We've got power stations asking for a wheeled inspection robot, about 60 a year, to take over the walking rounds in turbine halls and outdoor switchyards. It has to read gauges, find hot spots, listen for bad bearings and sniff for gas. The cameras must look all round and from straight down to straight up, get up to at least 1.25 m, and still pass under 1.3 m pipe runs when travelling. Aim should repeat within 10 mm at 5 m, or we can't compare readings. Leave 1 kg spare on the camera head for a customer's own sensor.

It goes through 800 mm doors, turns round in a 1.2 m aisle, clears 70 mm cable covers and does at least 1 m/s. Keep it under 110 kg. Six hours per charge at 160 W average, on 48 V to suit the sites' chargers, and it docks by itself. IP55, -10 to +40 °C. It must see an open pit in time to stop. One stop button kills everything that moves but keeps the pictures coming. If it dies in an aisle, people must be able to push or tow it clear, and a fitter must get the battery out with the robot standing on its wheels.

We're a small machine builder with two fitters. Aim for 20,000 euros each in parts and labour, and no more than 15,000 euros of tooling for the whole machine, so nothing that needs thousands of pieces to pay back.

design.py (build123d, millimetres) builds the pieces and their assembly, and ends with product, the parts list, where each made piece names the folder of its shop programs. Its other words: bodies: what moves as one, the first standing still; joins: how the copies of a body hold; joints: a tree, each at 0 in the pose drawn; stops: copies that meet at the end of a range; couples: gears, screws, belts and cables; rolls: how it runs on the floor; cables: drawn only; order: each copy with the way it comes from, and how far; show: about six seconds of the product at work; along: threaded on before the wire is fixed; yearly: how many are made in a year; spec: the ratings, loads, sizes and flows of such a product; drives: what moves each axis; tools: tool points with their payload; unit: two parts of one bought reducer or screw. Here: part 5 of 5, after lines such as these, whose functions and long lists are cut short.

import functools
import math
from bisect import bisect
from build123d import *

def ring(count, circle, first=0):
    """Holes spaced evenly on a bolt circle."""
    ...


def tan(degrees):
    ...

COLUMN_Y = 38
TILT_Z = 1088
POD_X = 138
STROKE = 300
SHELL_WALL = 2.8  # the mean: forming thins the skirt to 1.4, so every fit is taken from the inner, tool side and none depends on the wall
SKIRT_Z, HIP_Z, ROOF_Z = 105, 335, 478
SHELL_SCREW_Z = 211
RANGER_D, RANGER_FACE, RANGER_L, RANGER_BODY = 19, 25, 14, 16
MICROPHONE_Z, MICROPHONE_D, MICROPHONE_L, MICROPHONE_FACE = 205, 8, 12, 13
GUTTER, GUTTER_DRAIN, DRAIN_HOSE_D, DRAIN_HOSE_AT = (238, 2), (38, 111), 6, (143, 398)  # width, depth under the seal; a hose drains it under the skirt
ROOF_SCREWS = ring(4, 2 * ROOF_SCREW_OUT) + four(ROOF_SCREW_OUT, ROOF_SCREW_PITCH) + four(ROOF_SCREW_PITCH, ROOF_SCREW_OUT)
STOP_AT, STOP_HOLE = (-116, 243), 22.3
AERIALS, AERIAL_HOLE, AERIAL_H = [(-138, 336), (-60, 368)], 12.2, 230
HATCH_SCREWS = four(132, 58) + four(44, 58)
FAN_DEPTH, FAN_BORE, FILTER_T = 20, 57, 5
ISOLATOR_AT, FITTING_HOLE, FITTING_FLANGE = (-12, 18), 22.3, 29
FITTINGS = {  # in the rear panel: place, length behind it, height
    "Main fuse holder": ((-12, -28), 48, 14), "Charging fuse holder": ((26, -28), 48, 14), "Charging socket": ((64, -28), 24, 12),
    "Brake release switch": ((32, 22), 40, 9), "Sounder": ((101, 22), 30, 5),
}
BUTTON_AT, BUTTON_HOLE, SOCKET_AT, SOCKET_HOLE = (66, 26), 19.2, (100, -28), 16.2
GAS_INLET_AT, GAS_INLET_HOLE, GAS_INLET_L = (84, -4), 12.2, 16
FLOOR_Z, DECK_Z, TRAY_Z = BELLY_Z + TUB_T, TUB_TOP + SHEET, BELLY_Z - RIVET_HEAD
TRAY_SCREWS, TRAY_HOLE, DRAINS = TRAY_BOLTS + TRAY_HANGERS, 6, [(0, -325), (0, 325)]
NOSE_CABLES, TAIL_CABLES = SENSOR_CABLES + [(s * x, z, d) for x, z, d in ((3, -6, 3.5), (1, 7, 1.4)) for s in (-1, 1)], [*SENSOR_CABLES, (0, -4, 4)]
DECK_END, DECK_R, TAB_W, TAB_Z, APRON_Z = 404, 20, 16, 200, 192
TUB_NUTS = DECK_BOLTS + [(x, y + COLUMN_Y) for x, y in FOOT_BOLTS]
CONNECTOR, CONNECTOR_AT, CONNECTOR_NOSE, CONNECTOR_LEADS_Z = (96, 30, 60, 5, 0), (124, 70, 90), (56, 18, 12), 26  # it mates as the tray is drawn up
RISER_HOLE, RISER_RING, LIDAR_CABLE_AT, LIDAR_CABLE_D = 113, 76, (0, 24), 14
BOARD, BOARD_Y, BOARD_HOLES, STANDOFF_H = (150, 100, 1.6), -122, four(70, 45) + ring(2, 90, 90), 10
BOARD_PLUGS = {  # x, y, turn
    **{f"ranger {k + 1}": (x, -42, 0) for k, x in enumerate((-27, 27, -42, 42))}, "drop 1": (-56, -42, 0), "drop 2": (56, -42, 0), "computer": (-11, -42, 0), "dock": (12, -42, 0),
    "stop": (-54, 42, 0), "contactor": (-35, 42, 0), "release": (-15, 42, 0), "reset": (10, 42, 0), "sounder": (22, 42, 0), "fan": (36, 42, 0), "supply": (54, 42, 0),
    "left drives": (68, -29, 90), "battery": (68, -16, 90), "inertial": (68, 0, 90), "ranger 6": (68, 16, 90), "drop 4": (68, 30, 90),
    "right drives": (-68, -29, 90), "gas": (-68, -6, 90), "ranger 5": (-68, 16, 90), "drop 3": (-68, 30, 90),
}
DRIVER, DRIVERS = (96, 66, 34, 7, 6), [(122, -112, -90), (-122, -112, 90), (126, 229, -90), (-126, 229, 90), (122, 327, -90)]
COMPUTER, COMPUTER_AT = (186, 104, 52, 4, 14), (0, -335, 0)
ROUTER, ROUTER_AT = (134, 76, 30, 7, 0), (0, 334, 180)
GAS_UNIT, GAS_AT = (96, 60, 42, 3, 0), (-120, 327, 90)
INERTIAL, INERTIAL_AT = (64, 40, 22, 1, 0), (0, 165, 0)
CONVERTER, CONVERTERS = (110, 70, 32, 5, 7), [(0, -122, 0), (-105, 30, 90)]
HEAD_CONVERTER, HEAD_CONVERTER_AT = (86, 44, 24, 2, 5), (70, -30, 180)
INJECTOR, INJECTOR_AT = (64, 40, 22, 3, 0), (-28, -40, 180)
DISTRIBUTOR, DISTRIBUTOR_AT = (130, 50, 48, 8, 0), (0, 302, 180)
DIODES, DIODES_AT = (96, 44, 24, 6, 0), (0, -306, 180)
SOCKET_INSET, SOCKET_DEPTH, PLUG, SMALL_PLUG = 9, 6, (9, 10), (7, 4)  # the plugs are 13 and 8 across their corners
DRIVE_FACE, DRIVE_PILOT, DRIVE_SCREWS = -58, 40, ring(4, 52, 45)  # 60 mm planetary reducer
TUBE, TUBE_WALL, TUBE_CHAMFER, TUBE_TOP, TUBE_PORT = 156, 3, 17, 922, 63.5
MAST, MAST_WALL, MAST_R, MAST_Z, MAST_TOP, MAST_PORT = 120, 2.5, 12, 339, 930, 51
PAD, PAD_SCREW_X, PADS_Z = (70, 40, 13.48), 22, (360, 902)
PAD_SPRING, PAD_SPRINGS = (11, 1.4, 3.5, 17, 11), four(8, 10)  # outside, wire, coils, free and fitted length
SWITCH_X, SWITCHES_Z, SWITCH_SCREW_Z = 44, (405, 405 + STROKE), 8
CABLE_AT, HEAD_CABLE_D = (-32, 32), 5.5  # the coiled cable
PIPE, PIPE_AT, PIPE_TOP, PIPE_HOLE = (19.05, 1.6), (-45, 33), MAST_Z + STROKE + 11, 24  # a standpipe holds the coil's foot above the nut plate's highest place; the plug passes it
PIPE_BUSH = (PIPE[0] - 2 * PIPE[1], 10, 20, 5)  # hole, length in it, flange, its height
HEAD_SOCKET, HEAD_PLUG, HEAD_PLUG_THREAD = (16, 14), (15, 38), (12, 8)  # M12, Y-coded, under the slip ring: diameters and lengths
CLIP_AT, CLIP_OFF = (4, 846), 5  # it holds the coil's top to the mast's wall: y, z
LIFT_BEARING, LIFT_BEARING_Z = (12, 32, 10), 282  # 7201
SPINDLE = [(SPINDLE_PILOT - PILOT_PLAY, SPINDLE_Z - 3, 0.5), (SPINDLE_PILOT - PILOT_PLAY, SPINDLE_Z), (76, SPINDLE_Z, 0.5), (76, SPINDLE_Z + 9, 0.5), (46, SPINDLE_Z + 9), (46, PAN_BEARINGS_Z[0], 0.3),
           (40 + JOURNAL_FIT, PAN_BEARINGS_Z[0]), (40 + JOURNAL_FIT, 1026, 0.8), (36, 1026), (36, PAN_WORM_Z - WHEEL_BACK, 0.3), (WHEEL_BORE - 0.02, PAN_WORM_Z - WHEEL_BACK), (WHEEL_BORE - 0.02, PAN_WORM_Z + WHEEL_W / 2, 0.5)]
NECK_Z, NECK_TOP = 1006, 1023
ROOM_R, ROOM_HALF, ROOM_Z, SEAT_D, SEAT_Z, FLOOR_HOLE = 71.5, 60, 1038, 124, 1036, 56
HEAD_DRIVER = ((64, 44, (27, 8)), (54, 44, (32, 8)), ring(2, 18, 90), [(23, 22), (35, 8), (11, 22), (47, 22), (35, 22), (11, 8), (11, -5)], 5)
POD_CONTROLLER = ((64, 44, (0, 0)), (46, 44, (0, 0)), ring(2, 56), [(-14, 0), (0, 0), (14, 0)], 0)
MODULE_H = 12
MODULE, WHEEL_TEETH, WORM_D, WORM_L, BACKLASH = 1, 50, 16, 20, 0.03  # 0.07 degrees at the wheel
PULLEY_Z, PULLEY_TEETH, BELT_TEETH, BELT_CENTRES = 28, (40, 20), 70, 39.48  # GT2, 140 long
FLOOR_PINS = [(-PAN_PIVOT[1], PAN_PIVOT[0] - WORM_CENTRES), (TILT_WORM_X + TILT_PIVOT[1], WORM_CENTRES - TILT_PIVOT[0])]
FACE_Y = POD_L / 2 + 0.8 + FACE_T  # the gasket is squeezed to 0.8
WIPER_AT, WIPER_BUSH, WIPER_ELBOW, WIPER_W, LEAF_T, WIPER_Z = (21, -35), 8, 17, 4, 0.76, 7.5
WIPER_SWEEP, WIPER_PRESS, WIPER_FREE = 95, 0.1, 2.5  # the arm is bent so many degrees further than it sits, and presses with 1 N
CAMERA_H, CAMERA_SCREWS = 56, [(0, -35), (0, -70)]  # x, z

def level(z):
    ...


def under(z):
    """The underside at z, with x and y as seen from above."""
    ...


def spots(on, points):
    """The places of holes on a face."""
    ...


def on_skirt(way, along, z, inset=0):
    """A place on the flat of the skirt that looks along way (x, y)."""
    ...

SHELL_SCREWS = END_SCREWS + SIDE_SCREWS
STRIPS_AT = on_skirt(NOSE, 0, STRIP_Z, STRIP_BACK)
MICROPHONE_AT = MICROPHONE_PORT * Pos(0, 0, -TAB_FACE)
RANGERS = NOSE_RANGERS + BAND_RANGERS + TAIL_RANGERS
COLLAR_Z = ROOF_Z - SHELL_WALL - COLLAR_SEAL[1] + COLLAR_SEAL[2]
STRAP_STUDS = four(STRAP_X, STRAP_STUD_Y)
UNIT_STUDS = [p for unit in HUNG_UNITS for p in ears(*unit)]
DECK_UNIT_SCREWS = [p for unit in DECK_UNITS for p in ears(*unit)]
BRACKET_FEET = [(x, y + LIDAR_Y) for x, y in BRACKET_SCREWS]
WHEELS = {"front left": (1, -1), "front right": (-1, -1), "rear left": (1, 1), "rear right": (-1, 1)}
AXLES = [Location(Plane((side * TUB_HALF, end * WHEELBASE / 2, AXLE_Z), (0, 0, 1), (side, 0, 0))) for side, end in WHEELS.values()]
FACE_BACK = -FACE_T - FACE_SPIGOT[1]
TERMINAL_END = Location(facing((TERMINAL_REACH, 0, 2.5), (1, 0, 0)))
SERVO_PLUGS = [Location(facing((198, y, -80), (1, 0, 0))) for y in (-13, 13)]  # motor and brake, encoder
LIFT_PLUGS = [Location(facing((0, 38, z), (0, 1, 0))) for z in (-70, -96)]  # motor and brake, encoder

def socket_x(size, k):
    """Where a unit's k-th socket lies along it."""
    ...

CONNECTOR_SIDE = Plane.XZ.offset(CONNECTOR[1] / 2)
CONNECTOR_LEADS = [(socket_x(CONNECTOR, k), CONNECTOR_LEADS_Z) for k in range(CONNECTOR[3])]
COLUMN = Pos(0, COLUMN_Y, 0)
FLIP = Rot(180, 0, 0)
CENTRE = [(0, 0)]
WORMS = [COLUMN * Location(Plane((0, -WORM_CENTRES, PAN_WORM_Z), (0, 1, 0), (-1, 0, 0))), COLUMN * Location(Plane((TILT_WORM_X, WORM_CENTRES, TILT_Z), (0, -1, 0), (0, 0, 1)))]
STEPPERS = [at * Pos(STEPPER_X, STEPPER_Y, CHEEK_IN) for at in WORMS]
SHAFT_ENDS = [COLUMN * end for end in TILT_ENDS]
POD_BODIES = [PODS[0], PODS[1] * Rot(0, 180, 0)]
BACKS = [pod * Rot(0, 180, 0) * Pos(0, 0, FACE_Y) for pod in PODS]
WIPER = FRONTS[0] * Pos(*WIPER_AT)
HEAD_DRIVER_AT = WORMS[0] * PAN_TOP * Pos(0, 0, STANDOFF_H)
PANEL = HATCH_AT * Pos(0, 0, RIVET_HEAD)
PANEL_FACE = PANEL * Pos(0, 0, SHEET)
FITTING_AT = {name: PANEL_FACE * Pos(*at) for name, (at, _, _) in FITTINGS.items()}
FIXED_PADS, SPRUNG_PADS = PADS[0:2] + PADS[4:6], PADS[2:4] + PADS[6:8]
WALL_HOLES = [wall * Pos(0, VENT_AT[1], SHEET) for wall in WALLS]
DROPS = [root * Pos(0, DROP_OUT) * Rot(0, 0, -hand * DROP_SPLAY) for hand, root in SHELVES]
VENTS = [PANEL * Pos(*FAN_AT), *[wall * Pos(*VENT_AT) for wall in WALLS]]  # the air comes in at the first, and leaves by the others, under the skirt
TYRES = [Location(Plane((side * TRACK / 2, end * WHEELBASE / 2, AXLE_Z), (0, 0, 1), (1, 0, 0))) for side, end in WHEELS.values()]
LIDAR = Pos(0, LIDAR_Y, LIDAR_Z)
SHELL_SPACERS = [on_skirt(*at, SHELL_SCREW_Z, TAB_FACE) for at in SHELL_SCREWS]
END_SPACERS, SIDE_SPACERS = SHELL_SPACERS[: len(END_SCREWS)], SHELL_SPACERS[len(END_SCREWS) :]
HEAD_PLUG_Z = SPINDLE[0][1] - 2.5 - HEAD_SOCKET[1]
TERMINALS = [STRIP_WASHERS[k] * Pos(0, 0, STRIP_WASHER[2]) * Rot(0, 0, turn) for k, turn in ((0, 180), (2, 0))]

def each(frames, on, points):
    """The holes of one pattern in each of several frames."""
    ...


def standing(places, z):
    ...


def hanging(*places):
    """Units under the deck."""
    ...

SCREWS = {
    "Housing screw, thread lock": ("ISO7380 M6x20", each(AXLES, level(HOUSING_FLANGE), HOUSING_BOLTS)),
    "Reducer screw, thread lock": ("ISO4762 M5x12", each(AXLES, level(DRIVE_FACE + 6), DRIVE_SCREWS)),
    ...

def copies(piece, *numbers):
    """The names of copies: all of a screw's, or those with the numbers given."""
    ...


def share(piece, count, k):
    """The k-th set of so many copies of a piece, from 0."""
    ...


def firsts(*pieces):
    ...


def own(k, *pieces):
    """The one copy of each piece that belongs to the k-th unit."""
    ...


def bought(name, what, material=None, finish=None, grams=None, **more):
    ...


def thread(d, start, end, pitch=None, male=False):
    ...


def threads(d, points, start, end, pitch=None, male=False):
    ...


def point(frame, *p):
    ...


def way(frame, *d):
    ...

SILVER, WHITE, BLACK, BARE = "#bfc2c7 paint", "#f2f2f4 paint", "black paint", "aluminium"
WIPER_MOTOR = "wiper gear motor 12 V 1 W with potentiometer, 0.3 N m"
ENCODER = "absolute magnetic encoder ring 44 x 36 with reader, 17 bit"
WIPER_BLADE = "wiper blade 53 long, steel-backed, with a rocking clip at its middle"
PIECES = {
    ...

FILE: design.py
    **bought("Timing belt", f"timing belt GT2 2 mm pitch, 6 wide, endless, {2 * BELT_TEETH} long", "rubber", "black rubber", 1.1, flexible=True),
    **bought("Encoder ring", ENCODER, "steel", "blackened steel", 10), **bought("Encoder reader", ENCODER, "FR4", "green plastic", 2),
    **bought("Zoom window", "coated glass window 58 x 3", "glass", "#0c0c10 glass", 20), **bought("Thermal window", "germanium window 50 x 3, carbon coated", "germanium", "#08080a glass", 31),
    **bought("Light sensor", "daylight sensor 5 mm", "PC", "dark grey plastic", 0.4),
    **bought("Zoom camera", "block camera 1080p with 25x zoom, 12 V 5 W", "aluminium", BLACK, 300, threads=[thread(3, (x, CAMERA_H / 2, z), (x, CAMERA_H / 2 - 6, z)) for x, z in CAMERA_SCREWS]),
    **bought("Thermal camera", "thermal camera core 384 x 288, 12 V 3 W", "aluminium", BLACK, 220, threads=[thread(3, (x, CAMERA_H / 2, z), (x, CAMERA_H / 2 - 6, z)) for x, z in CAMERA_SCREWS]),
    **bought("Hood spacer", "aluminium round spacer M4 x 10, plain, outside 8", "aluminium", BARE, 1),
    **bought("Wiper motor", WIPER_MOTOR, "steel", "steel", 28, threads=threads(WIPER_BUSH, CENTRE, -3, 3.5, 0.75, True)),
    **bought("Wiper motor shaft", WIPER_MOTOR, "stainless steel 303", "steel", 3, threads=threads(3, CENTRE, WIPER_Z + LEAF_T - 0.1, WIPER_Z - 7)),
    **bought("Wiper nut", "panel nut M8x0.75", "stainless steel 304", "stainless steel", 1, threads=threads(WIPER_BUSH, CENTRE, 0, 2.5, 0.75)),
    **bought("Wiper blade", WIPER_BLADE, "rubber", "grey rubber", 0.5), **bought("Wiper spine", WIPER_BLADE, "stainless steel 304", "stainless steel", 1.8),
}

HEAD_AXES = ("pan", "tilt")
HEAD_STANDOFFS = copies("Standoff", len(BOARD_HOLES) + 1, len(BOARD_HOLES) + 2)
BODIES = {
    "chassis": firsts("Tub"),
    **{f"{name} wheel": [*own(k, "Axle", "Bearing spacer", "Axle locknut", "Hub key", "Wheel hub", "Axle washer", "Rim", "Tyre", "Coupling", "Wheel reducer shaft", "Axle screw, thread lock"),
                         *share("Axle bearing inner ring", 2, k), *share("Coupling key", 2, k), *share("Coupling screw, thread lock", 2, k), *share("Wheel screw, thread lock", 4, k)] for k, name in enumerate(WHEELS)},
    "lead screw": [*firsts("Lead screw", "Thrust ring", "Lift motor shaft", "Jaw coupling", "Lift locknut", "Screw steady", "Steady washer", "Steady screw, thread lock"), *copies("Lift bearing inner ring", 1, 2), "Rubber buffer-2"],
    "mast": [*firsts("Mast", "Lead nut", "Nut plate", "Screw guard", "Magnet", "Mast cap", "Sleeve", "Sleeve wiper", "Shroud", "Head plate", "Pan cone", "Pan seal", "Pan spindle", "Slip ring", "Head plug", "Spindle circlip", "Pan inner spacer",
                     "Worm wheel", "Worm wheel key", "Encoder ring", "Nut screw, thread lock", "Nut plate screw, thread lock", "Lower pad screw", "Mast screw", "Sleeve screw", "Shroud screw, nylon patch", "Head screw", "Cone screw, thread lock", "Cone plug screw, nylon patch",
                     "Spindle screw, thread lock", "Slip ring screw", "Cable clip", "Flange O-ring", "Cone O-ring"), "Worm wheel screw, thread lock-1", *copies("Pan bearing inner ring", 1, 2),
             *share("Guide pad", 2, 0), *share("Pad shim", 4, 0), *share("Sprung pad", 2, 0), *share("Pad spring", 8, 0), *share("Pad post", 4, 0)],
    "head": [*firsts("Head housing", "Neck", "Pan spacer", "Head lid", "Head driver", "Pan bracket", "Tilt bracket", "Pan sole", "Neck screw, thread lock", "Sole screw, thread lock", "Stepper screw, thread lock", "Reader screw", "Seal cap screw", "Lid screw",
                     "Pan bracket screw, nylon patch", "Tilt bracket screw, nylon patch", "Head driver screw, thread lock", "Lid gasket"),
             *share("Worm bearing outer ring", 4, 0), "Flange O-ring-2", *share("Sealing washer", 4, 0), *share("Bracket washer", 4, 0), *HEAD_STANDOFFS,
             *[name for k in (0, 1) for name in own(k, "Pan bearing outer ring", "Tilt bearing outer ring", "Timing belt", "Stepper motor", "Encoder reader", "Seal cap", "Tilt seal", "Cap O-ring", "Bracket dowel", "Tilt stop pin")]],
    **{f"{axis} worm": [*own(k, "Worm", "Worm pulley", "Worm pulley screw, thread lock", "Worm circlip", "Worm locknut"), *share("Worm bearing inner ring", 2, k)] for k, axis in enumerate(HEAD_AXES)},

    **{f"{axis} rotor": own(k, "Stepper shaft", "Stepper pulley", "Stepper pulley screw, thread lock") for k, axis in enumerate(HEAD_AXES)},
    "pods": [*firsts("Tilt shaft", "Shaft grommet", "Zoom pod face", "Thermal pod face", "Zoom window", "Thermal window", "Light sensor", "Zoom camera", "Thermal camera", "Wiper motor", "Wiper nut", "Pod hub screw, thread lock", "Pod cross screw, thread lock",
                     "Pod screw", "Sled screw, thread lock", "Camera screw, thread lock", "Hood screw, thread lock", "Pod controller screw, thread lock", "Tilt stop arm", "Tilt stop screw, thread lock"),
             *own(1, "Worm wheel", "Worm wheel key", "Encoder ring", "Worm wheel screw, thread lock"), *share("Pod gasket", 4, 0), *share("Hood spacer", 4, 0),
             *[name for k in (0, 1) for name in own(k, "Tilt bearing inner ring", "Pod key", "Pod hub", "Pod body", "Pod back", "Pod controller", "Camera sled", "Sun hood")]],
    "wiper": firsts("Wiper motor shaft", "Wiper arm", "Wiper blade", "Wiper spine", "Wiper washer", "Wiper screw, thread lock"),
}


def joined(how, *pairs):
    """Each pair: one or several copies, and the copy that they are joined to."""
    return [[name, other, how] for names, other in pairs for name in ([names] if isinstance(names, str) else names)]


DECK_NUTS = share("Unit nut", len(DECK_UNIT_SCREWS), 0) + share("Bracket nut", len(BRACKET_FEET), 0)
TRAY_STUDS, DECK_STUDS, BELLY_NUTS = share("Tray stud", len(STRAP_STUDS), 0), share("Deck stud", len(UNIT_STUDS), 0), share("Belly nut", len(TRAY_SCREWS), 0)
ROOF_INSERTS, LOW_RANGERS, HIGH_RANGERS = share("Collar insert", len(ROOF_SCREWS), 0), (1, 2, 5, 6), (3, 4)
PANEL_NUTS, TRIMS = share("Rivet nut", len(HATCH_SCREWS), 0), share("Motor window trim", 2, 0) + share("Cable window trim", 2, 0)

# The flanges of the axle housings and the pan spindle, the inlet cowl, the drain hose, the pod hubs and the wiper's bush are laid in a sealant that stays soft. It holds nothing and is not drawn
JOINS = [
    *joined("weld", (copies("End wall", 1, 2), "Tub-1"), (copies("Strip brace", 1, 2) + copies("Sensor lug", 1, 2), "End wall-1"), (copies("Tow eye", 1, 2) + copies("Sensor lug", 3, 4), "End wall-2")),  # MIG fillets
    *joined("press", (share("Tub nut", len(TUB_NUTS), 0), "Tub-1"), (share("Tab nut", len(SHELL_SCREWS), 0), "Deck-1"), (copies("Lidar dowel", 1, 2), "Lidar riser-1"),
            (DECK_NUTS + DECK_STUDS, "Deck-1"), (TRAY_STUDS, "Power tray-1"), *[(share("Strip stud", 2, k), f"Charging strip-{k + 1}") for k in (0, 1)],
            (copies("Ranger sleeve", *LOW_RANGERS), "Deck-1"), (copies("Ranger sleeve", *HIGH_RANGERS), "Body shell-1"), (ROOF_INSERTS, "Column collar-1"),
            *[(f"Brace nut-{k}", f"Strip brace-{k}") for k in (1, 2)], ("Shaft grommet-1", "Tilt shaft-1"),
            ("Pan seal-1", "Pan cone-1"), (copies("Pan bearing outer ring", 1, 2), "Neck-1"), (copies("Pan bearing inner ring", 1, 2), "Pan spindle-1"),
            (copies("Tilt bearing inner ring", 1, 2), "Tilt shaft-1"), (copies("Bracket dowel", 1, 2) + copies("Tilt stop pin", 1, 2), "Head housing-1"), (copies("Standpipe grommet", 1, 2), "Standpipe-1"),
            (copies("Lift bearing inner ring", 1, 2), "Lead screw-1"), (share("Worm bearing outer ring", 2, 0), "Pan bracket-1"), (share("Worm bearing outer ring", 2, 1), "Tilt bracket-1"),
            *[(f"Tilt seal-{k}", f"Seal cap-{k}") for k in (1, 2)], *[(f"Axle seal-{k}", f"Axle housing-{k}") for k in (1, 2, 3, 4)],
            *[(share("Axle bearing inner ring", 2, k), f"Axle-{k + 1}") for k in range(4)], *[(share("Axle bearing outer ring", 2, k), f"Axle housing-{k + 1}") for k in range(4)]),
    *joined("snap", ("Sealing grommet-1", "End wall-1"), ("Tail grommet-1", "End wall-2"), (TRIMS, "Deck-1"), ("Column grommet-1", "Column tube-1"), (copies("Drain grommet", 1, 2), "Power tray-1")),
    *joined("crimp", (PANEL_NUTS, "Body shell-1"), (BELLY_NUTS, "Tub-1")),  # the nuts' necks fold behind the wall
    *joined("clamp", (["Lead screw-1", "Lift motor shaft-1"], "Jaw coupling-1"), ("Wiper spine-1", "Wiper arm-1")),
    *joined("glue", (firsts("Nose band", "Riser seal"), "Body shell-1"), ("Sleeve wiper-1", "Sleeve-1"), (["Skirt seal-1", "Microphone-1", *copies("Wall seal", 1, 2)], "Deck-1"),
            (["Magnet-1", "Cable clip-1"], "Mast-1"), ("Panel gasket-1", "Rear panel-1"), ("Screw guard-1", "Lead nut-1"),
            ("Rubber buffer-1", "Bearing cover-1"), ("Rubber buffer-2", "Screw steady-1"), ("Zoom window-1", "Zoom pod face-1"), (["Thermal window-1", "Light sensor-1"], "Thermal pod face-1"),
            ("Column collar-1", "Column tube-1"), ("Column seal-1", "Column collar-1"), ("Standpipe-1", "Column foot-1"),
            ([*copies("Battery pad", 1, 2), "Tray gasket-1"], "Power tray-1"), *[(f"Battery pad-{k + 2}", f"Battery strap-{k}") for k in (1, 2)], *[(f"Encoder ring-{k}", f"Worm wheel-{k}") for k in (1, 2)]),
]


def hinge(name, on, moves, frame, **more):
    """A hinge about a frame's z."""
    return {"name": name, "type": "hinge", "on": on, "moves": moves, "at": point(frame), "axis": way(frame, 0, 0, 1), **more}


# The buttons, the switches' knobs, the wiper blade's rocker and the fan's rotor move inside bought units, and have no joints here
JOINTS = [
    *[hinge(f"{name} wheel", "chassis", f"{name} wheel", at) for name, at in zip(WHEELS, TYRES)],
    {"name": "lift", "type": "slide", "on": "chassis", "moves": "mast", "at": [0, COLUMN_Y, PADS_Z[1]], "axis": [0, 0, 1], "range": [0, STROKE]},
    hinge("lead screw", "chassis", "lead screw", COLUMN * Pos(0, 0, LIFT_BEARING_Z)),
    hinge("pan", "mast", "head", COLUMN * Pos(0, 0, NECK_Z), range=[-180, 180]),
    hinge("tilt", "head", "pods", SHAFT_ENDS[0], range=[-90, 90]),
    *[hinge(f"{axis} worm", "head", f"{axis} worm", at) for axis, at in zip(HEAD_AXES, WORMS)],
    *[hinge(f"{axis} rotor", "head", f"{axis} rotor", at) for axis, at in zip(HEAD_AXES, STEPPERS)],
    hinge("wiper", "pods", "wiper", WIPER, range=[0, WIPER_SWEEP]),
]

ABOVE, BELOW, AHEAD, BEHIND = [0, 0, 1], [0, 0, -1], [0, -1, 0], [0, 1, 0]


def put(names, source=None, travel=40):
    names = [names] if isinstance(names, str) else names
    return {"put": names, "from": source, "travel": travel} if source else {"put": names}


def steer(names, *moves):
    """A piece that goes in by several moves, given from its place outward."""
    return {"put": [names] if isinstance(names, str) else names, "path": [list(move) for move in moves]}


def group(name, *steps):
    return {"group": name, "steps": list(steps)}


def drive_in(name, count=None, k=0, travel=None):
    """Screws that go in the same way: all of a kind, or the k-th set."""
    standard, places = SCREWS[name]
    count = count or len(places)
    return put(share(name, count, k), way(places[k * count], 0, 0, 1), travel or int(standard.split("x")[1]) + 2)


def bearing(name, number):
    return [f"{name} outer ring-{number}", f"{name} inner ring-{number}"]


def fitting(names, o_ring, outward):
    """A panel fitting gets its O-ring, and goes into its hole."""
    label = names[0].lower()
    return [group(label, put(names), put(o_ring, list(-Vector(outward)), 55)), put(f"@{label}", outward, 55)]


def wheel_unit(k):
    out, inward, n = way(AXLES[k], 0, 0, 1), way(AXLES[k], 0, 0, -1), k + 1
    return [
        group(f"axle {n}", put(f"Axle housing-{n}"), put(bearing("Axle bearing", 2 * n), inward, 90), put(f"Bearing spacer-{n}", inward, 80), put(bearing("Axle bearing", 2 * n - 1), inward),
              put(f"Housing circlip-{n}", inward, 25), put(f"Axle seal-{n}", out, 15), put(f"Axle-{n}", out, 120), put(f"Axle locknut-{n}", inward),
              put([f"Coupling key-{2 * n - 1}"], ABOVE, 6), put(f"Hub key-{n}", ABOVE, 10)),
        put(f"@axle {n}", out, 40),
        group(f"drive {n}", put(own(k, "Wheel reducer", "Wheel servo motor", "Wheel reducer shaft")), put(f"Coupling key-{2 * n}", ABOVE, 10), put(f"Reducer bell-{n}", out, 70), drive_in("Reducer screw, thread lock", 4, k),
              put(f"Coupling-{n}", out, 60), drive_in("Coupling screw, thread lock", 1, 2 * k, 55)),
        steer(f"@drive {n}", Vector(inward) * 38, (0, 0, -260)),
        drive_in("Housing screw, thread lock", 6, k), steer(f"Coupling screw, thread lock-{2 * n}", way(AXLES[k], 0, 62, 0), Vector(inward) * 40, (0, 0, -100)),
    ]


def wheel_fitting(k):
    out, n = way(AXLES[k], 0, 0, 1), k + 1
    return [put(f"Wheel hub-{n}", out), put(f"Axle washer-{n}", out), drive_in("Axle screw, thread lock", 1, k), put(own(k, "Rim", "Tyre"), out, 120), drive_in("Wheel screw, thread lock", 4, k)]


def pad_set(k, screw):
    """The mast's four pads, or the tube's, each on its shim: two fixed, two on springs."""
    steps = []
    for n in (2 * k, 2 * k + 1):
        fixed, sprung = way(FIXED_PADS[n], 0, 0, 1), way(SPRUNG_PADS[n], 0, 0, 1)
        steps += [put(own(2 * k + n, "Pad shim"), fixed, 10), put(own(n, "Guide pad"), fixed, 10), drive_in(screw, 2, n % 2),
                  group(f"sprung pad {n + 1}", put(own(n, "Sprung pad")), put(share("Pad spring", len(PAD_SPRINGS), n), list(-Vector(sprung)), 15), put(share("Pad post", 2, n), sprung, 20)),
                  put(own(2 * k + n + 2, "Pad shim"), sprung, 10), put(f"@sprung pad {n + 1}", sprung, 10), drive_in(screw, 2, n % 2 + 2)]
    return steps


def rangers(numbers):
    return [put(own(n - 1, "Ultrasonic sensor", "Ranger sleeve"), way(RANGERS[n - 1], 0, 0, 1), 26) for n in numbers]


def worm_unit(k):
    near, far, n = way(WORMS[k], 0, 0, 1), way(WORMS[k], 0, 0, -1), k + 1
    sideways = Vector(way(WORMS[k], 0, 30, 0))
    sole = [put("Pan sole-1", BELOW, 10), drive_in("Sole screw, thread lock")] if k == 0 else []
    return group(f"{HEAD_AXES[k]} drive", put(("Pan bracket-1", "Tilt bracket-1")[k]), put(f"Worm-{n}", near, 60), steer(bearing("Worm bearing", 2 * n), Vector(far) * 11.5, sideways),
                 put(bearing("Worm bearing", 2 * n - 1), near, 30), put(f"Worm circlip-{n}", near, 25), steer(f"Worm locknut-{n}", Vector(far) * 6, sideways),
                 put(own(k, "Stepper motor", "Stepper shaft"), far, 30), drive_in("Stepper screw, thread lock", 4, k), put(own(k, "Worm pulley", "Stepper pulley"), near, 20), drive_in("Worm pulley screw, thread lock", 1, k),
                 drive_in("Stepper pulley screw, thread lock", 1, k), {"put": [f"Timing belt-{n}"], "in_place": "threaded"},  # it slides on with the small pulley
                 put(f"Encoder reader-{n}", way(WORMS[k], 1, 0, 0), 15), drive_in("Reader screw", 2, k), *sole)


def pod_unit(k):
    inward, n = way(POD_BODIES[k], 1, 0, 0), k + 1
    plate, window, camera = (("Zoom pod face-1", "Zoom window-1", "Zoom camera-1"), ("Thermal pod face-1", "Thermal window-1", "Thermal camera-1"))[k]
    fittings = [put(firsts("Wiper motor", "Wiper motor shaft"), BEHIND, 25), put("Wiper nut-1", AHEAD, 12), group("wiper", put("Wiper arm-1"), put(firsts("Wiper blade", "Wiper spine"), ABOVE, 40)), put("@wiper", AHEAD, 12),
                put("Wiper washer-1", AHEAD, 10), drive_in("Wiper screw, thread lock")] if k == 0 else [put("Light sensor-1", BEHIND, 15)]
    return [
        put(f"Pod key-{n}", AHEAD, 20),
        group(f"pod {n}", put(f"Pod body-{n}"), steer(f"Pod hub-{n}", Vector(inward) * -10, (0, 160, 0)), drive_in("Pod hub screw, thread lock", 4, k)),
        put(f"@pod {n}", list(-Vector(inward)), 30), drive_in("Pod cross screw, thread lock", 1, k),
        group(f"camera {n}", put(plate), put(window, AHEAD, 10), put(f"Camera sled-{n}", BEHIND, 10), drive_in("Sled screw, thread lock", 2, k), steer(camera, (0, 20, 0), (0, 0, -30)), drive_in("Camera screw, thread lock", 2, k), *fittings),
        put(f"Pod gasket-{n}", AHEAD, 10), put(f"@camera {n}", AHEAD, 110), drive_in("Pod screw", 4, k),
        group(f"pod back {n}", put(f"Pod back-{n}"), put(f"Pod controller-{n}", AHEAD, 10), drive_in("Pod controller screw, thread lock", 2, k)),
        put(f"Pod gasket-{n + 2}", BEHIND, 10), put(f"@pod back {n}", BEHIND, 25), drive_in("Pod screw", 4, k + 2),
        put(share("Hood spacer", 2, k), ABOVE, 10), put(f"Sun hood-{n}", ABOVE, 100), drive_in("Hood screw, thread lock", 2, k),
    ]


def tilt_end(k):
    out, n = way(SHAFT_ENDS[k], 0, 0, 1), k + 1
    return [put(bearing("Tilt bearing", n), out, 50), group(f"seal cap {n}", put(f"Seal cap-{n}"), put(f"Tilt seal-{n}", out, 12), put(f"Cap O-ring-{n}", list(-Vector(out)), 10)),
            put(f"@seal cap {n}", out), drive_in("Seal cap screw", 4, k)]


OUTWARD, INWARD = way(PANEL, 0, 0, 1), way(PANEL, 0, 0, -1)
NOSE_OUT, NOSE_IN = way(STRIPS_AT, 0, 0, 1), way(STRIPS_AT, 0, 0, -1)
# Service, with the robot on its wheels and no power. Fuses: they unscrew from the rear panel.
# Battery: its tray is let down 30 on the two hanger screws, which parts the connector; each end (7 kg) is then set on the floor, and the tray, 82 high, slides out under the 89 high belly.
# Head: four screws, and one plug under the slip ring, whose cable has a loop long enough to come 250 out of the mast.
# Deck: the rear panel is passed in through its hatch and stays wired; stop button, aerials and the band's rangers are unplugged. With the head off, the shell lifts away over the shroud.
#   With the head on it rises 380, and rests on two bars laid through the shroud's notches.
# Each worm is greased, and swung about its dowel until it bears on the wheel's tightest tooth; then its bracket's screws are tightened. Wear is taken up in the same way, with only the lid off.
ORDER = [
    put("Tub-1"), put("End wall-1", AHEAD, 15), put("End wall-2", BEHIND, 15), put(copies("Sensor lug", 1, 2), AHEAD, 15), put(copies("Sensor lug", 3, 4) + copies("Tow eye", 1, 2), BEHIND, 15),
    *[step for n in (1, 2) for step in (group(f"brace {n}", put(f"Strip brace-{n}"), put(f"Brace nut-{n}", NOSE_IN, 25)), put(f"@brace {n}", AHEAD, 15))],
    put("Sealing grommet-1", AHEAD, 12), put("Tail grommet-1", BEHIND, 12), put(BELLY_NUTS, BELOW, 20),
    *[step for k, inward in ((1, BEHIND), (2, AHEAD)) for step in (put(f"Filter mat-{k + 1}", inward, 10), put(f"Outlet filter frame-{k}", inward, 10), drive_in("Filter screw, nylon patch", 4, k - 1))],
    *[step for k, at in enumerate(DROPS) for step in (put(own(k, "Drop sensor"), way(at, 0, 1, 0), 30), drive_in("Drop sensor screw, nylon patch", 2, k))],
    group("contacts", put("Strip carrier-1"),
          *[step for k in (0, 1) for step in (group(f"strip {k + 1}", put(f"Charging strip-{k + 1}"), put(share("Strip stud", 2, k), NOSE_OUT, 25), put(share("Strip sleeve", 2, k), NOSE_IN, 20)), put(f"@strip {k + 1}", NOSE_OUT, 25))],
          put(share("Strip washer", 4, 0), NOSE_IN, 12), put(share("Ring terminal", 2, 0), NOSE_IN, 12), put(share("Strip nut", 4, 0), NOSE_IN, 12)),
    put("@contacts", NOSE_OUT, 25), put(copies("Carrier washer", 1, 2), NOSE_OUT, 10), drive_in("Carrier screw, nylon patch"),
    *[steer([f"Tub nut-{k + 1}" for k, (x, y) in enumerate(TUB_NUTS) if x * side > 0], (0, 0, -4), (-30 * side, 0, 0), (0, 0, 30)) for side in (-1, 1)],
    group("deck", put("Deck-1"), put(DECK_NUTS, BELOW, 10), put(DECK_STUDS, ABOVE, 15), put(TRIMS, ABOVE, 10), put("Skirt seal-1", ABOVE, 10), put(copies("Wall seal", 1, 2), BELOW, 10),
          *[put(f"Tab nut-{k + 1}", way(on_skirt(*at, SHELL_SCREW_Z), 0, 0, -1), 6) for k, at in enumerate(SHELL_SCREWS)],
          put(firsts("Converter 24 V", "Converter 12 V", "Head converter", "Power injector", "Main contactor", "Charging diode module", "Battery connector"), BELOW, 15), put(share("Deck stud nut", len(DECK_STUDS), 0), BELOW, 10)),
    put("@deck", ABOVE, 80), drive_in("Deck screw"), *rangers(LOW_RANGERS), put("Microphone-1", NOSE_OUT, 15),
    *[step for k in range(4) for step in wheel_unit(k)],
    group("column",
          put("Column foot-1"), put(firsts("Lift motor", "Lift motor shaft"), BELOW), drive_in("Lift drive screw"), put("Jaw coupling-1", ABOVE, 20), put("Screw stand-1", ABOVE), drive_in("Stand screw"),
          group("lead screw", put("Lead screw-1"), put("Thrust ring-1", BELOW, 50), put(bearing("Lift bearing", 2), BELOW, 50), put(bearing("Lift bearing", 1), BELOW), put("Lift locknut-1", BELOW, 30)), put("@lead screw", ABOVE, 50),
          put("Bearing cover-1", ABOVE, 390), drive_in("Cover screw"), put("Rubber buffer-1", ABOVE, 390),
          group("nut", put("Nut plate-1"), put("Lead nut-1", BELOW), drive_in("Nut screw, thread lock")), put("@nut", ABOVE, 380),
          group("steady", put("Screw steady-1"), put("Rubber buffer-2", BELOW, 10)), put("@steady", ABOVE, 30), put("Steady washer-1", ABOVE, 10), drive_in("Steady screw, thread lock"), put("Screw guard-1", ABOVE, 360),
          put("Standpipe-1", ABOVE, 120), put("Standpipe grommet-1", BELOW, 15), put("Standpipe grommet-2", ABOVE, 15),
          group("mast", put("Mast-1"), *pad_set(0, "Lower pad screw"), put("Magnet-1", BEHIND, 10), steer("Cable clip-1", (10, 0, 0), (0, 0, 100))),
          put("@mast", ABOVE, 370), drive_in("Nut plate screw, thread lock"),
          group("tube", put("Column tube-1"), put("Limit switch-1", BELOW, 190), put("Limit switch-2", ABOVE, 240), drive_in("Switch screw"), *pad_set(1, "Upper pad screw"),
                group("collar", put("Column collar-1"), put(ROOF_INSERTS, ABOVE, 12), put("Column seal-1", ABOVE, 12)), put("@collar", BELOW, 250), put("Column grommet-1", BEHIND, 10)),
          put("@tube", ABOVE, 700), drive_in("Tube screw")),
    put([*share("Servo driver", len(DRIVERS), 0), *firsts("Computer", "Network router", "Gas detector", "Inertial unit")], ABOVE, 60), drive_in("Unit screw, nylon patch"),
    put(share("Standoff", len(BOARD_HOLES), 0), ABOVE, 10), put("Controller board-1", ABOVE, 20), drive_in("Board screw, thread lock"),
    put("@column", ABOVE, 200), drive_in("Foot screw"),
    group("lidar", put("Lidar riser-1"), put(copies("Lidar dowel", 1, 2), ABOVE, 12), put("Riser O-ring-1", ABOVE, 10), put(firsts("Lidar base", "Lidar window", "Lidar cap"), ABOVE, 12), drive_in("Lidar screw"),
          put(copies("Lidar bracket", 1, 2), BELOW, 20), drive_in("Riser screw, thread lock")),
    put("@lidar", ABOVE, 140), drive_in("Bracket screw, thread lock"),
    group("shell", put("Body shell-1"), put("Nose band-1", AHEAD, 110), *rangers(HIGH_RANGERS), put("Riser seal-1", BELOW, 380), put(PANEL_NUTS, OUTWARD, 15),
          *fitting(firsts("Emergency stop body", "Emergency stop button"), "Switch O-ring-1", ABOVE), put("Emergency stop contacts-1", BELOW, 380),
          *[step for k in (0, 1) for step in fitting(own(k, "Aerial foot", "Aerial whip"), f"Aerial O-ring-{k + 1}", ABOVE)], put(copies("Aerial nut", 1, 2), BELOW, 380)),
    put("@shell", ABOVE, 850), put(share("Roof washer", len(ROOF_SCREWS), 0), ABOVE, 10), drive_in("Roof screw, nylon patch"),
    *[put(own(k, "Shell spacer"), way(at, 0, 0, 1), 12) for k, at in enumerate(SHELL_SPACERS)],
    *[step for k in (0, 1) for step in (drive_in("Shell screw, nylon patch", 4, k), put(share("Flank washer", 3, k), way(SIDE_SPACERS[3 * k], 0, 0, 1), 10), drive_in("Flank screw, nylon patch", 3, k))],
    group("rear panel", put("Rear panel-1"), put("Filter mat-1", INWARD, 10), put("Fan-1", INWARD, 10), put("Inlet cowl-1", OUTWARD, 10), drive_in("Cowl screw, nylon patch"),
          *fitting(["Gas inlet-1"], "Gas inlet O-ring-1", OUTWARD), put("Gas inlet nut-1", INWARD, 20),
          *[step for k, name in enumerate(FITTINGS) for step in (*fitting(firsts(name), f"Switch O-ring-{k + 3}", OUTWARD), put(own(k, "Fitting nut"), INWARD, 50))],
          *fitting(["Isolator knob-1"], "Switch O-ring-2", OUTWARD), *fitting(["Reset button-1"], "Button O-ring-1", OUTWARD), *fitting(["Service socket-1"], "Socket O-ring-1", OUTWARD),
          put(firsts("Isolator switch", "Button nut", "Socket nut"), INWARD, 30), put("Panel gasket-1", INWARD, 60)),
    put("@rear panel", OUTWARD, 60), drive_in("Panel screw, nylon patch"),
    group("sleeve", put("Mast cap-1"), put("Sleeve-1", BELOW, 10), drive_in("Sleeve screw"), put("Sleeve wiper-1", BELOW, 10)), put("@sleeve", ABOVE, 340), drive_in("Mast screw"),
    put("Shroud-1", ABOVE, 170), drive_in("Shroud screw, nylon patch"),
    group("head",
          put("Pan spindle-1"), put("Slip ring-1", BELOW), drive_in("Slip ring screw"),
          group("neck", put("Neck-1"), put(bearing("Pan bearing", 1), ABOVE, 65), put(firsts("Pan spacer", "Pan inner spacer"), ABOVE, 50), put(bearing("Pan bearing", 2), ABOVE, 25)), put("@neck", ABOVE, 100),
          put("Spindle circlip-1", ABOVE), put("Worm wheel key-1", BEHIND, 10),
          group("pan wheel", put("Worm wheel-1"), put("Encoder ring-1", ABOVE, 10)), put("@pan wheel", ABOVE, 25), drive_in("Worm wheel screw, thread lock", 1, 0),
          group("housing", put("Head housing-1"), put(copies("Bracket dowel", 1, 2), BELOW, 15), put(copies("Tilt stop pin", 1, 2), [1, 0, 0], 35)),
          put("Flange O-ring-2", ABOVE, 45), put("@housing", ABOVE, 45), put(share("Sealing washer", 4, 0), BELOW, 10), drive_in("Neck screw, thread lock"),
          worm_unit(0), {**put("@pan drive", ABOVE, 100), "turn": {"at": point(COLUMN, *FLOOR_PINS[0], SEAT_Z), "axis": BELOW, "angle": 8.5}}, worm_unit(1), steer("@tilt drive", (0, 0, 28), (-5, 0, 0), (0, 0, 75)),
          steer(copies("Bracket washer", 1, 2, 3), (1, 2, 0), (0, 0, 100)), steer("Bracket washer-4", (0, -2, 0), (0, 0, 100)), drive_in("Pan bracket screw, nylon patch"), drive_in("Tilt bracket screw, nylon patch"),
          group("tilt wheel", put("Worm wheel-2"), put("Encoder ring-2", [-1, 0, 0], 10)), steer("@tilt wheel", (0, -8, 0), (0, 0, 80)),
          group("tilt shaft", put("Tilt shaft-1"), put("Worm wheel key-2", AHEAD, 10)), put("@tilt shaft", [1, 0, 0], 190), drive_in("Worm wheel screw, thread lock", 1, 1), *tilt_end(0), *tilt_end(1),
          put("Shaft grommet-1", ABOVE, 40), put("Tilt stop arm-1", ABOVE, 40), drive_in("Tilt stop screw, thread lock"),
          put(HEAD_STANDOFFS, ABOVE, 35), put("Head driver-1", ABOVE, 25), drive_in("Head driver screw, thread lock"), put("Lid gasket-1", ABOVE, 10), put("Head lid-1", ABOVE, 20), drive_in("Lid screw"),
          group("cone", put("Pan cone-1"), put("Pan seal-1", ABOVE, 20), drive_in("Cone plug screw, nylon patch")), put("@cone", BELOW, 85), group("plate", put("Head plate-1"), put("Cone O-ring-1", ABOVE, 10)),
          put("@plate", BELOW, 25), drive_in("Spindle screw, thread lock"), drive_in("Cone screw, thread lock"),
          *pod_unit(0), *pod_unit(1), put("Head plug-1", BELOW, 15)),
    put("Flange O-ring-1", ABOVE, 10), put("@head", ABOVE, 60), drive_in("Head screw"),
    group("tray", put("Power tray-1"), put(TRAY_STUDS + copies("Drain grommet", 1, 2), BELOW, 15), put(["Tray gasket-1", *copies("Battery pad", 1, 2)], ABOVE, 15), put("Battery-1", ABOVE, 15),
          *[step for n in (1, 2) for step in (group(f"strap {n}", put(f"Battery strap-{n}"), put(f"Battery pad-{n + 2}", BELOW, 130)), put(f"@strap {n}", ABOVE, 140))],
          put(share("Strap washer", len(TRAY_STUDS), 0), ABOVE, 12), put(share("Tray nut", len(TRAY_STUDS), 0), ABOVE, 12)),
    *[step for k in range(4) for step in wheel_fitting(k)],
    steer("@tray", (0, 0, -82), (0, 850, 0)), put(copies("Hanger washer", 1, 2), BELOW, 10), drive_in("Tray hanger screw, nylon patch"), drive_in("Tray screw, nylon patch"),
]


def sockets(size, at, hung=False):
    """The floors of the sockets of a unit on or under the deck; z points the way that the cable leaves."""
    return each(hanging(at) if hung else standing([at], DECK_Z), level(size[2] - SOCKET_DEPTH), [(socket_x(size, k), size[1] / 2 - SOCKET_INSET) for k in range(size[3])])


def laid(d, colour, *corners):
    """A cable through corners (body, point), each rounded to a little over three diameters."""
    bodies, points = [body for body, _ in corners], [Vector(p) for _, p in corners]
    ways = [(b - a).normalized() for a, b in zip(points, points[1:])]
    stations = [(bodies[0], points[0], ways[0])]
    for body, here, a, b in zip(bodies[1:], points[1:], ways, ways[1:]):
        back = 3.2 * d * tan(a.get_angle(b) / 2)
        stations += [(body, here - a * back, a), (body, here + b * back, b)]
    stations.append((bodies[-1], points[-1], ways[-1]))
    return {"d": d, "finish": f"{colour} rubber", "through": [[body, [round(v, 2) for v in p], [round(v, 4) for v in w]] for body, p, w in stations]}


def lead(d, colour, start, route, end):
    """A cable in the chassis. Its route: how far it runs out of the first plug, where it goes along x, y or z (no number: level with the last corner; a comma joins two in a slant), and how far it runs into the second plug."""
    first, *moves, last = route.split()
    corners, goal = [point(start), point(start, 0, 0, int(first))], point(end, 0, 0, int(last))
    for move in moves:
        to = {word[0]: word[1:] for word in move.split(",")}
        corners.append([old if axis not in to else int(to[axis]) if to[axis] else aim for axis, old, aim in zip("xyz", corners[-1], goal)])
    return laid(d, colour, *[("chassis", p) for p in (*corners, goal, point(end))])


def aloft(d, colour, **parts):
    """A cable in the head: its corners on each body in turn, about the pan axis."""
    return laid(d, colour, *[(body, point(COLUMN, *p)) for body, corners in parts.items() for p in corners])


def coiled(cable):
    """Puts a spare loop, and a coil that stretches with the lift, between the head's plug and the start of a cable. A clip holds the coil's top, the standpipe's grommet its foot."""
    turns, radius, low, high, loop = 20, 3 * HEAD_CABLE_D, PIPE_TOP + 43, 842, 750
    wall = MAST_WALL + CLIP_OFF - MAST / 2
    coil = aloft(cable["d"], "black", mast=[(0, 0, HEAD_PLUG_Z - HEAD_PLUG[1]), (0, 0, loop), (0, -40, loop), (0, -40, CLIP_AT[1]), (wall, -40, CLIP_AT[1]), (wall, CLIP_AT[0] + 6, CLIP_AT[1])])["through"]
    for k in range(4 * turns):
        turn = COLUMN * Pos(*CABLE_AT, high - (high - low) * k / (4 * turns)) * Rot(0, 0, 180 - 90 * k)
        coil.append(["mast" if k < 2 * turns else "chassis", point(turn, radius, 0, 0), way(turn, 0, -1, (low - high) / (2 * math.pi * radius * turns))])
    return {**cable, "through": coil + cable["through"]}


def from_head_driver(k, z):
    """A lead's first corners: out of the head driver's k-th socket, up to z."""
    x, y, floor = point(COLUMN.inverse() * HEAD_DRIVER_AT, *HEAD_DRIVER[3][k], MODULE_H - SOCKET_DEPTH)
    return [(x, y, floor), (x, y, z)]


def to_pod_controller(side, k, *approach):
    """A lead's last corners (y, z) in a pod: a fold that lets the back come off by 100, and the controller's k-th socket from the inside."""
    fold = [(50, TILT_Z + 36), (50, TILT_Z - 36), (72, TILT_Z - 36), (72, TILT_Z), (FACE_Y + FACE_BACK - MODULE_H + SOCKET_DEPTH, TILT_Z)]
    return [(side * (POD_X + POD_CONTROLLER[3][k][0]), y, z) for y, z in (*approach, *fold)]


POWER_IN, POWER_OUT, BUS_IN, BUS_OUT, MOTOR, FEEDBACK, SWITCH_IO = range(7)
driver = [sockets(DRIVER, at) for at in DRIVERS]  # the four wheels', then the lift's
computer, router, inertial = sockets(COMPUTER, COMPUTER_AT), sockets(ROUTER, ROUTER_AT), sockets(INERTIAL, INERTIAL_AT)[0]
gas = dict(zip(("data", "exhaust", "sample"), sockets(GAS_UNIT, GAS_AT)))
rail_24, rail_12 = (sockets(CONVERTER, at, hung=True) for at in CONVERTERS)
head_rail = dict(zip(("in", "out"), sockets(HEAD_CONVERTER, HEAD_CONVERTER_AT, hung=True)))
injector = dict(zip(("motor supply", "network", "head"), sockets(INJECTOR, INJECTOR_AT, hung=True)))
contactor = dict(zip(("switched left", "switched lift", "switched head", "minus", "plus", "coil", "live", "switched right"), sockets(DISTRIBUTOR, DISTRIBUTOR_AT, hung=True)))
diodes = dict(zip(("minus", "signal", "strip plus", "strip minus", "plus", "socket"), sockets(DIODES, DIODES_AT, hung=True)))
battery = dict(zip(("gauge", "charge minus", "charge plus", "minus", "plus"), each(hanging(CONNECTOR_AT), CONNECTOR_SIDE.offset(-SOCKET_DEPTH), CONNECTOR_LEADS)))
fuse, charging_fuse, (charging_socket,), release, sounder = (each([FITTING_AT[name]], under(-FITTINGS[name][1]), poles) for name, poles in zip(FITTINGS, (ring(2, 12), ring(2, 12), CENTRE, ring(6, 16), ring(2, 8))))
board = {name: Pos(x, y + BOARD_Y, DECK_Z + STANDOFF_H + BOARD[2]) for name, (x, y, _) in BOARD_PLUGS.items()}
servo = [[at * Pos(0, 0, DRIVE_FACE) * plug for plug in SERVO_PLUGS] for at in AXLES]
lift = [COLUMN * Pos(0, 0, DECK_Z) * plug for plug in LIFT_PLUGS]
isolator = each([PANEL * Pos(*ISOLATOR_AT)], under(-52), ring(2, 24))
fan = each(VENTS[:1], under(-FAN_DEPTH), [(27, -18), (27, -14)])
ranger = each(RANGERS, under(-RANGER_L), CENTRE)
strips = [at * TERMINAL_END for at in TERMINALS]
aerial = spots(under(ROOF_Z - 12), AERIALS)
limit = [COLUMN * Pos(-SWITCH_X, TUBE / 2 - TUBE_WALL - 5, z + end * 12) * Rot(90 - 90 * end, 0, 0) for z, end in ((SWITCHES_Z[0], -1), (SWITCHES_Z[0], 1), (SWITCHES_Z[1], -1))]

# Rails: 48 V 40 A from the battery through fuse and isolator to the main contactor.
#   Its switched side feeds every motor: five servo drivers (20 A peak each, in three chains), and the head converter, 24 V 2 A, for pan, tilt and wiper.
#   Its live side feeds two converters. 24 V 6 A: computer, brake release, and the router, whose powered ports feed lidar and cameras. 12 V 8 A: controller board, which feeds coil, fan, sounder and sensors.
# Each wheel motor and the lift motor has one cable for phases and brake and one for its encoder, both to its own driver; the drivers and the battery's gauge hang on the board's CAN bus.
# The limit switches go to the I/O socket of the lift's driver, which homes on the lower one. Rangers, drop sensors, gas detector, inertial unit and reset go to the board, the microphone to the computer.
# The stop button's first contact lies in the main contactor's coil line: it cuts all eight drives, and the brakes fall in. The board reads the second, and the contactor's mirror contact, and waits for the reset button.
# The brake release switch opens that coil line too, and puts 24 V 1.2 A on the four wheel brakes through the drivers' I/O sockets, so that the robot can be pushed. With a flat battery, a charger or spare pack on the charging socket feeds it, but below 0 C only once the heating film has warmed the pack.
# Charging: 55 V 10 A from the strips or the charging socket through ideal diodes and a 15 A fuse to the battery, whose protection board ends the charge, and below 0 C feeds the heating film instead. It needs no power on board, and no current flows back to the strips;
#   the board sees when they are live, and sends the robot to its dock with a fifth of the charge left: 960 of the 1200 Wh, six hours at 160 W.
# A drop sensor conducts only while it sees the floor within its window: a drop, a dirty lens and a broken lead all stop the robot.
# The head's cable brings Ethernet with the cameras' supply on two pairs, and the switched motor supply on the other two, through coil and slip ring. The head driver serves both steppers and encoder readers,
#   and passes 12 V from each supply on to the pod controllers: one runs the zoom camera and the wiper's motor and potentiometer, the other the thermal camera and the daylight sensor.
# The ties of the looms, the plugs behind the hem and the spare length of the leads to the shell are left off
CABLES = [
    lead(6, "red", battery["plus"], "108 y260 z332 y 51", fuse[0]),  # battery plus to fuse
    lead(6, "red", fuse[1], "45 x66 z 36", isolator[1]),  # fuse to isolator
    lead(6, "red", isolator[0], "106 z196 y200 x-48 z x 28", contactor["plus"]),  # isolator to main contactor
    lead(6, "black", battery["minus"], "100 z y150 x,y200 28", contactor["minus"]),  # battery minus to main contactor
    lead(5, "orange", contactor["live"], "25 y270 z106 y168 z y 28", rail_12[4]),  # 48 V to the converters
    lead(5, "orange", rail_12[3], "28 x 28", rail_24[0]),
    lead(7, "orange", contactor["switched right"], "36 x14 y250 z y 32", driver[3][POWER_IN]),  # 48 V to the drivers
    lead(7, "orange", contactor["switched left"], "45 x-14 y z 96", driver[2][POWER_IN]),
    lead(5, "orange", contactor["switched lift"], "24 y270 z212 x100 y170 z y 24", driver[4][POWER_IN]),
    lead(6, "orange", driver[2][POWER_OUT], "33 x92 y 33", driver[0][POWER_IN]),
    lead(6, "orange", driver[3][POWER_OUT], "41 x-92 y 41", driver[1][POWER_IN]),
    lead(4, "orange", contactor["switched head"], "29 y268 x z 21", head_rail["in"]),  # the head's motor supply
    lead(4, "red", head_rail["out"], "21 y-58 x 23", injector["motor supply"]),
    lead(5, "blue", router[6], "24 x-100 y162 z218 x-64 y22 x z 31", injector["network"]),  # the head's Ethernet and camera supply
    coiled(lead(HEAD_CABLE_D, "black", COLUMN * Pos(*PIPE_AT, PIPE_TOP + PIPE_BUSH[3]) * FLIP, "485 x-92 y 38", injector["head"])),  # both, up the standpipe
    lead(7, "orange", servo[0][0], "24 y 117", driver[0][MOTOR]),  # front left motor and brake
    lead(5, "green", servo[0][1], "36 y 129", driver[0][FEEDBACK]),  # front left encoder
    lead(7, "orange", servo[1][0], "36 y-160 x 129", driver[1][MOTOR]),  # front right motor and brake
    lead(5, "green", servo[1][1], "20 y-160 x-92 z y 17", driver[1][FEEDBACK]),  # front right encoder
    lead(7, "orange", servo[2][0], "24 y296 x 117", driver[2][MOTOR]),  # rear left motor and brake
    lead(5, "green", servo[2][1], "28 y164 x 121", driver[2][FEEDBACK]),  # rear left encoder
    lead(7, "orange", servo[3][0], "36 y172 x 129", driver[3][MOTOR]),  # rear right motor and brake
    lead(5, "green", servo[3][1], "28 y296 x 121", driver[3][FEEDBACK]),  # rear right encoder
    lead(6, "orange", lift[0], "188 z y 33", driver[4][MOTOR]),  # lift motor and brake
    lead(5, "green", lift[1], "50 x24,y146 y171 z192 x106 z y 24", driver[4][FEEDBACK]),  # lift encoder
    lead(3, "grey", limit[0], "78 y88 z265 y191 z x86 y 30", driver[4][SWITCH_IO]),  # limit switches
    lead(3, "red", rail_24[4], "20 x70 y202 x-6 y z 125", release[4]),  # brake release
    lead(3, "white", release[2], "257 z x92 y 42", driver[0][SWITCH_IO]),
    lead(3, "white", release[1], "34 z x-100 y 24", driver[1][SWITCH_IO]),
    lead(3, "white", release[3], "111 z x18 y 40", driver[2][SWITCH_IO]),
    lead(3, "white", release[0], "95 x 82", driver[3][SWITCH_IO]),
    lead(3, "yellow", release[5], "27 z x-86 y 73", board["release"]),
    lead(3.5, "red", strips[0], "15 z164 y-293 z138 x-24 z 25", diodes["strip plus"]),  # charging strips, through the grommet
    lead(3.5, "black", strips[1], "15 z164 y-333 x-32 z214 x z 19", diodes["strip minus"]),
    lead(5, "orange", charging_socket, "24 z234 x-106 z276 y162 z218 x-144 y z 24", diodes["socket"]),  # charging by hand
    lead(3.5, "red", diodes["plus"], "19 y-222 z246 y-196 x-86 y z 40", charging_fuse[0]),  # diodes to fuse and battery
    lead(3.5, "red", charging_fuse[1], "161 z220 y z172 x 108", battery["charge plus"]),
    lead(3.5, "black", diodes["minus"], "19 x z218 y-56 z172 y 24", battery["charge minus"]),
    lead(3, "grey", diodes["signal"], "18 y-208 z x-10 y 37", board["dock"]),
    lead(5, "red", rail_24[2], "29 y-226 z y 24", computer[0]),  # 24 V
    lead(4, "red", rail_24[3], "25 x76 y202 z x18 y268 x 40", router[5]),
    lead(4, "red", rail_12[0], "25 x-40 y-202 z x 33", board["supply"]),  # 12 V
    lead(4, "violet", board["left drives"], "39 y 22", driver[0][BUS_IN]),  # CAN bus
    lead(4, "violet", driver[0][BUS_OUT], "21 x188 y 21", driver[2][BUS_IN]),
    lead(4, "violet", driver[2][BUS_OUT], "29 x184 y 29", driver[4][BUS_IN]),
    lead(4, "violet", board["right drives"], "47 y 30", driver[1][BUS_IN]),
    lead(4, "violet", driver[1][BUS_OUT], "21 x-188 y 21", driver[3][BUS_IN]),
    lead(4, "violet", board["computer"], "21 y-264 x20 z x 19", computer[1]),
    lead(3, "violet", board["battery"], "33 x y160 z220 y 18", battery["gauge"]),
    lead(4, "violet", board["inertial"], "29 x98 y120 x 24", inertial),  # inertial unit
    lead(4, "grey", board["gas"], "45 x-188 y 21", gas["data"]),  # gas detector
    lead(4, "white", PANEL_FACE * Pos(*GAS_INLET_AT, -GAS_INLET_L) * FLIP, "52 52", gas["sample"]),  # its sampling hose
    lead(4, "white", WALL_HOLES[1] * Pos(*TAIL_CABLES[-1][:2], 4) * FLIP, "119 x-78 z y 21", gas["exhaust"]),  # its exhaust hose, which ends under the skirt

    lead(DRAIN_HOSE_D, "white", COLUMN * Pos(*GUTTER_DRAIN, COLLAR_Z - GUTTER[1]) * FLIP, "30 x,y330,z400 y,z340 60", Pos(*DRAIN_HOSE_AT, TAB_Z)),  # the drain hose of the collar's gutter
    lead(5, "blue", computer[2], "31 x88 y z 17", router[0]),  # Ethernet
    lead(6, "blue", LIDAR * Pos(*LIDAR_CABLE_AT) * FLIP, "178 x88 y 61", router[1]),  # lidar
    lead(5, "blue", PANEL_FACE * Pos(*SOCKET_AT, -12) * FLIP, "103 z 72", router[2]),  # service socket
    lead(3, "black", aerial[0], "182 x 33", router[3]),  # aerials
    lead(3, "black", aerial[1], "198 x 17", router[4]),
    lead(4, "yellow", Pos(*STOP_AT, ROOF_Z - SHELL_WALL - 44) * FLIP, "127 x-88 y 65", board["stop"]),  # stop button
    lead(3, "grey", PANEL_FACE * Pos(*BUTTON_AT, -26) * FLIP, "129 z x-88 y 77", board["reset"]),  # reset button
    lead(1.2, "red", sounder[0], "101 x-84 z y 81", board["sounder"] * Pos(-0.625, 0)),  # sounder
    lead(1.2, "black", sounder[1], "41 z308 x-84 y-42 x z 21", board["sounder"] * Pos(0.625, 0)),
    lead(1.6, "red", fan[0], "85 x96 y z 53", board["fan"] * Pos(-1.25, 0)),  # fan
    lead(1.6, "black", fan[1], "81 x96 y-96 z x 39", board["fan"] * Pos(1.25, 0)),
    lead(3, "grey", contactor["coil"], "18 y274 z220 x-86 y168 z242 y-46 x z 25", board["contactor"]),  # contactor's coil and mirror contact
    lead(3, "grey", ranger[0], "10 z173 x-6,y-396 y-285 x16 y-202 x z 23", board["ranger 1"]),  # rangers
    lead(3, "grey", ranger[1], "10 z173 x6,y-396 y-333 z218 x86 y-202 x60 z x 25", board["ranger 2"]),
    lead(3, "grey", ranger[2], "20 z y-200 x 21", board["ranger 3"]),
    lead(3, "grey", ranger[3], "53 z y 29", board["ranger 4"]),
    lead(3, "grey", ranger[4], "10 z173 x-6,y396 y337 z218 x-94 y166 z y 43", board["ranger 5"]),
    lead(3, "grey", ranger[5], "10 z173 x6,y396 y337 z218 x94 y166 z y 35", board["ranger 6"]),
    lead(2.5, "grey", DROPS[0], "9 z168 x-7 y-213 z y 27", board["drop 1"]),  # drop sensors
    lead(2.5, "grey", DROPS[1], "9 z168 x7 y-225 z y-202 x 21", board["drop 2"]),
    lead(2.5, "grey", DROPS[2], "9 z168 x-7 y330 z220 x-90 y168 z y 49", board["drop 3"]),
    lead(2.5, "grey", DROPS[3], "9 z168 x7 y330 z220 x90 y168 z y 41", board["drop 4"]),
    lead(1.4, "red", MICROPHONE_AT * Pos(-1, 0, -MICROPHONE_L) * FLIP, "8 z177 y-270 x z 12", computer[3] * Pos(-1, 0)),  # microphone
    lead(1.4, "black", MICROPHONE_AT * Pos(1, 0, -MICROPHONE_L) * FLIP, "8 z177 y-281 x y-268 z 12", computer[3] * Pos(1, 0)),
    laid(3, "grey", ("chassis", point(limit[2])), ("chassis", point(limit[1]))),  # upper limit switch, looped through the lower
    aloft(4.5, "black", mast=[(0, 0, SPINDLE[0][1] + 36)], head=[(0, 0, 1066), (-36, 24, 1066), (-36, 24, 1143), *from_head_driver(0, 1143)[::-1]]),  # slip ring to head driver
    aloft(3, "blue", head=[*from_head_driver(1, 1137), (42, -33, 1137), (42, -33, 1095), (17, -33, 1095)]),  # pan stepper
    aloft(3, "blue", head=[*from_head_driver(2, 1137), (-20, 38, 1137), (-41, 41, 1130), (-41, 41, 1088), (-28.8, 41, 1088)]),  # tilt stepper
    aloft(2, "grey", head=[*from_head_driver(3, 1138), (20, -5, 1138), (20, -5, 1110), (20, -19, 1110), (20, -19, 1065), (10, -19, 1065)]),  # pan encoder
    aloft(2, "grey", head=[*from_head_driver(4, 1138), (17, 19, 1138), (17, 19, 1098)]),  # tilt encoder
    aloft(2.5, "black", head=[*from_head_driver(5, 1146), (-35, 4, 1146), (-35, -28, 1127), (-52, -28, 1121)],
          pods=[(-51.5, 0, 1121), (-51.5, 0, TILT_Z), *to_pod_controller(-1, 2, (0, TILT_Z), (28, TILT_Z), (28, 1124))]),  # zoom pod, with a loop for the tilt
    aloft(2.5, "black", head=[*from_head_driver(6, 1139), (-29, -10, 1139), (-31, -33, 1120), (-48.5, -33, 1116)],
          pods=[(-48.5, 0, 1116), (-48.5, 0, TILT_Z), *to_pod_controller(1, 2, (0, TILT_Z), (28, TILT_Z), (28, 1124))]),  # thermal pod, likewise
    aloft(2.5, "black", pods=to_pod_controller(-1, 1, (-13.8, 1100), (28, 1100), (28, 1124))),  # zoom camera
    aloft(2.5, "black", pods=to_pod_controller(1, 1, (-31.8, 1100), (28, 1100), (28, 1124))),  # thermal camera
    aloft(2.5, "grey", pods=[(-117, -63.8, 1053), (-117, -20, 1053), *to_pod_controller(-1, 0, (28, 1053), (28, 1124))]),  # wiper motor and potentiometer
    aloft(2, "grey", pods=[(119, -103.8, 1127), (119, -20, 1127), *to_pod_controller(1, 0)]),  # daylight sensor
]

product = {
    "name": "Wheeled power plant inspection robot",
    "yearly": 60,
    "pieces": PIECES,
    "bodies": BODIES,
    "joins": JOINS,
    "joints": JOINTS,
    "stops": [{"joint": "lift", "at": 0, "between": ["Lead nut-1", "Rubber buffer-1"]}, {"joint": "lift", "at": STROKE, "between": ["Lead nut-1", "Rubber buffer-2"]}],
    "couples": [
        {"follows": "lead screw", "drive": "lift", "ratio": -360 / 4, "between": ["Lead screw-1", "Lead nut-1"], "unit": True},
        *[{"follows": f"{axis} worm", "drive": axis, "ratio": sign * WHEEL_TEETH, "between": own(k, "Worm", "Worm wheel")} for k, (axis, sign) in enumerate(zip(HEAD_AXES, (-1, -1)))],
        *[{"follows": f"{axis} rotor", "drive": f"{axis} worm", "between": own(k, "Stepper pulley", "Worm pulley"), "belt": f"Timing belt-{k + 1}"} for k, axis in enumerate(HEAD_AXES)],
    ],
    "drives": [
        *[{"joint": f"{name} wheel", "by": own(k, "Wheel reducer", "Wheel reducer shaft"), "rated": 23, "peak": 45, "speed": 450, "brake": True} for k, name in enumerate(WHEELS)],
        {"joint": "lift", "by": ["Lift motor-1", "Lift motor shaft-1"], "rated": 800, "peak": 900, "speed": 20, "brake": True},  # 170 N of weight and 480 N of pad friction; motor and screw give 900
        {"joint": "pan", "by": own(0, "Stepper motor", "Stepper shaft"), "rated": 4, "peak": 6, "speed": 60},  # the worms lock themselves
        {"joint": "tilt", "by": own(1, "Stepper motor", "Stepper shaft"), "rated": 5, "peak": 7, "speed": 40},
        {"joint": "wiper", "by": ["Wiper motor-1", "Wiper motor shaft-1"], "rated": 0.1, "peak": 0.3, "speed": 120},
    ],
    "tools": [{"on": "Pod back-1", "at": point(BACKS[0], 0, -35, 0), "payload_kg": 1}],
    "rolls": {"along": AHEAD, "wheels": [[f"{name} wheel", f"Tyre-{k + 1}"] for k, name in enumerate(WHEELS)]},
    "cables": CABLES,
    "order": ORDER,
    "show": [
        {"move": {"roll": 600}, "seconds": 1.5},
        {"move": {"lift": STROKE, "pan": 70}, "seconds": 1.5},
        {"move": {"tilt": -45}, "seconds": 0.7},
        {"move": {"pan": -110, "tilt": 45, "wiper": WIPER_SWEEP}, "seconds": 1.5},
        {"move": {"lift": 0, "pan": 0, "tilt": 0, "wiper": 0}, "seconds": 1.3},
    ],
    "spec": {"grams": 80000, "size": [720, 883, 1163], "volts": 48, "watts": 160, "run_hours": 6, "ip": 55, "use": "vehicle, outdoor"},
}
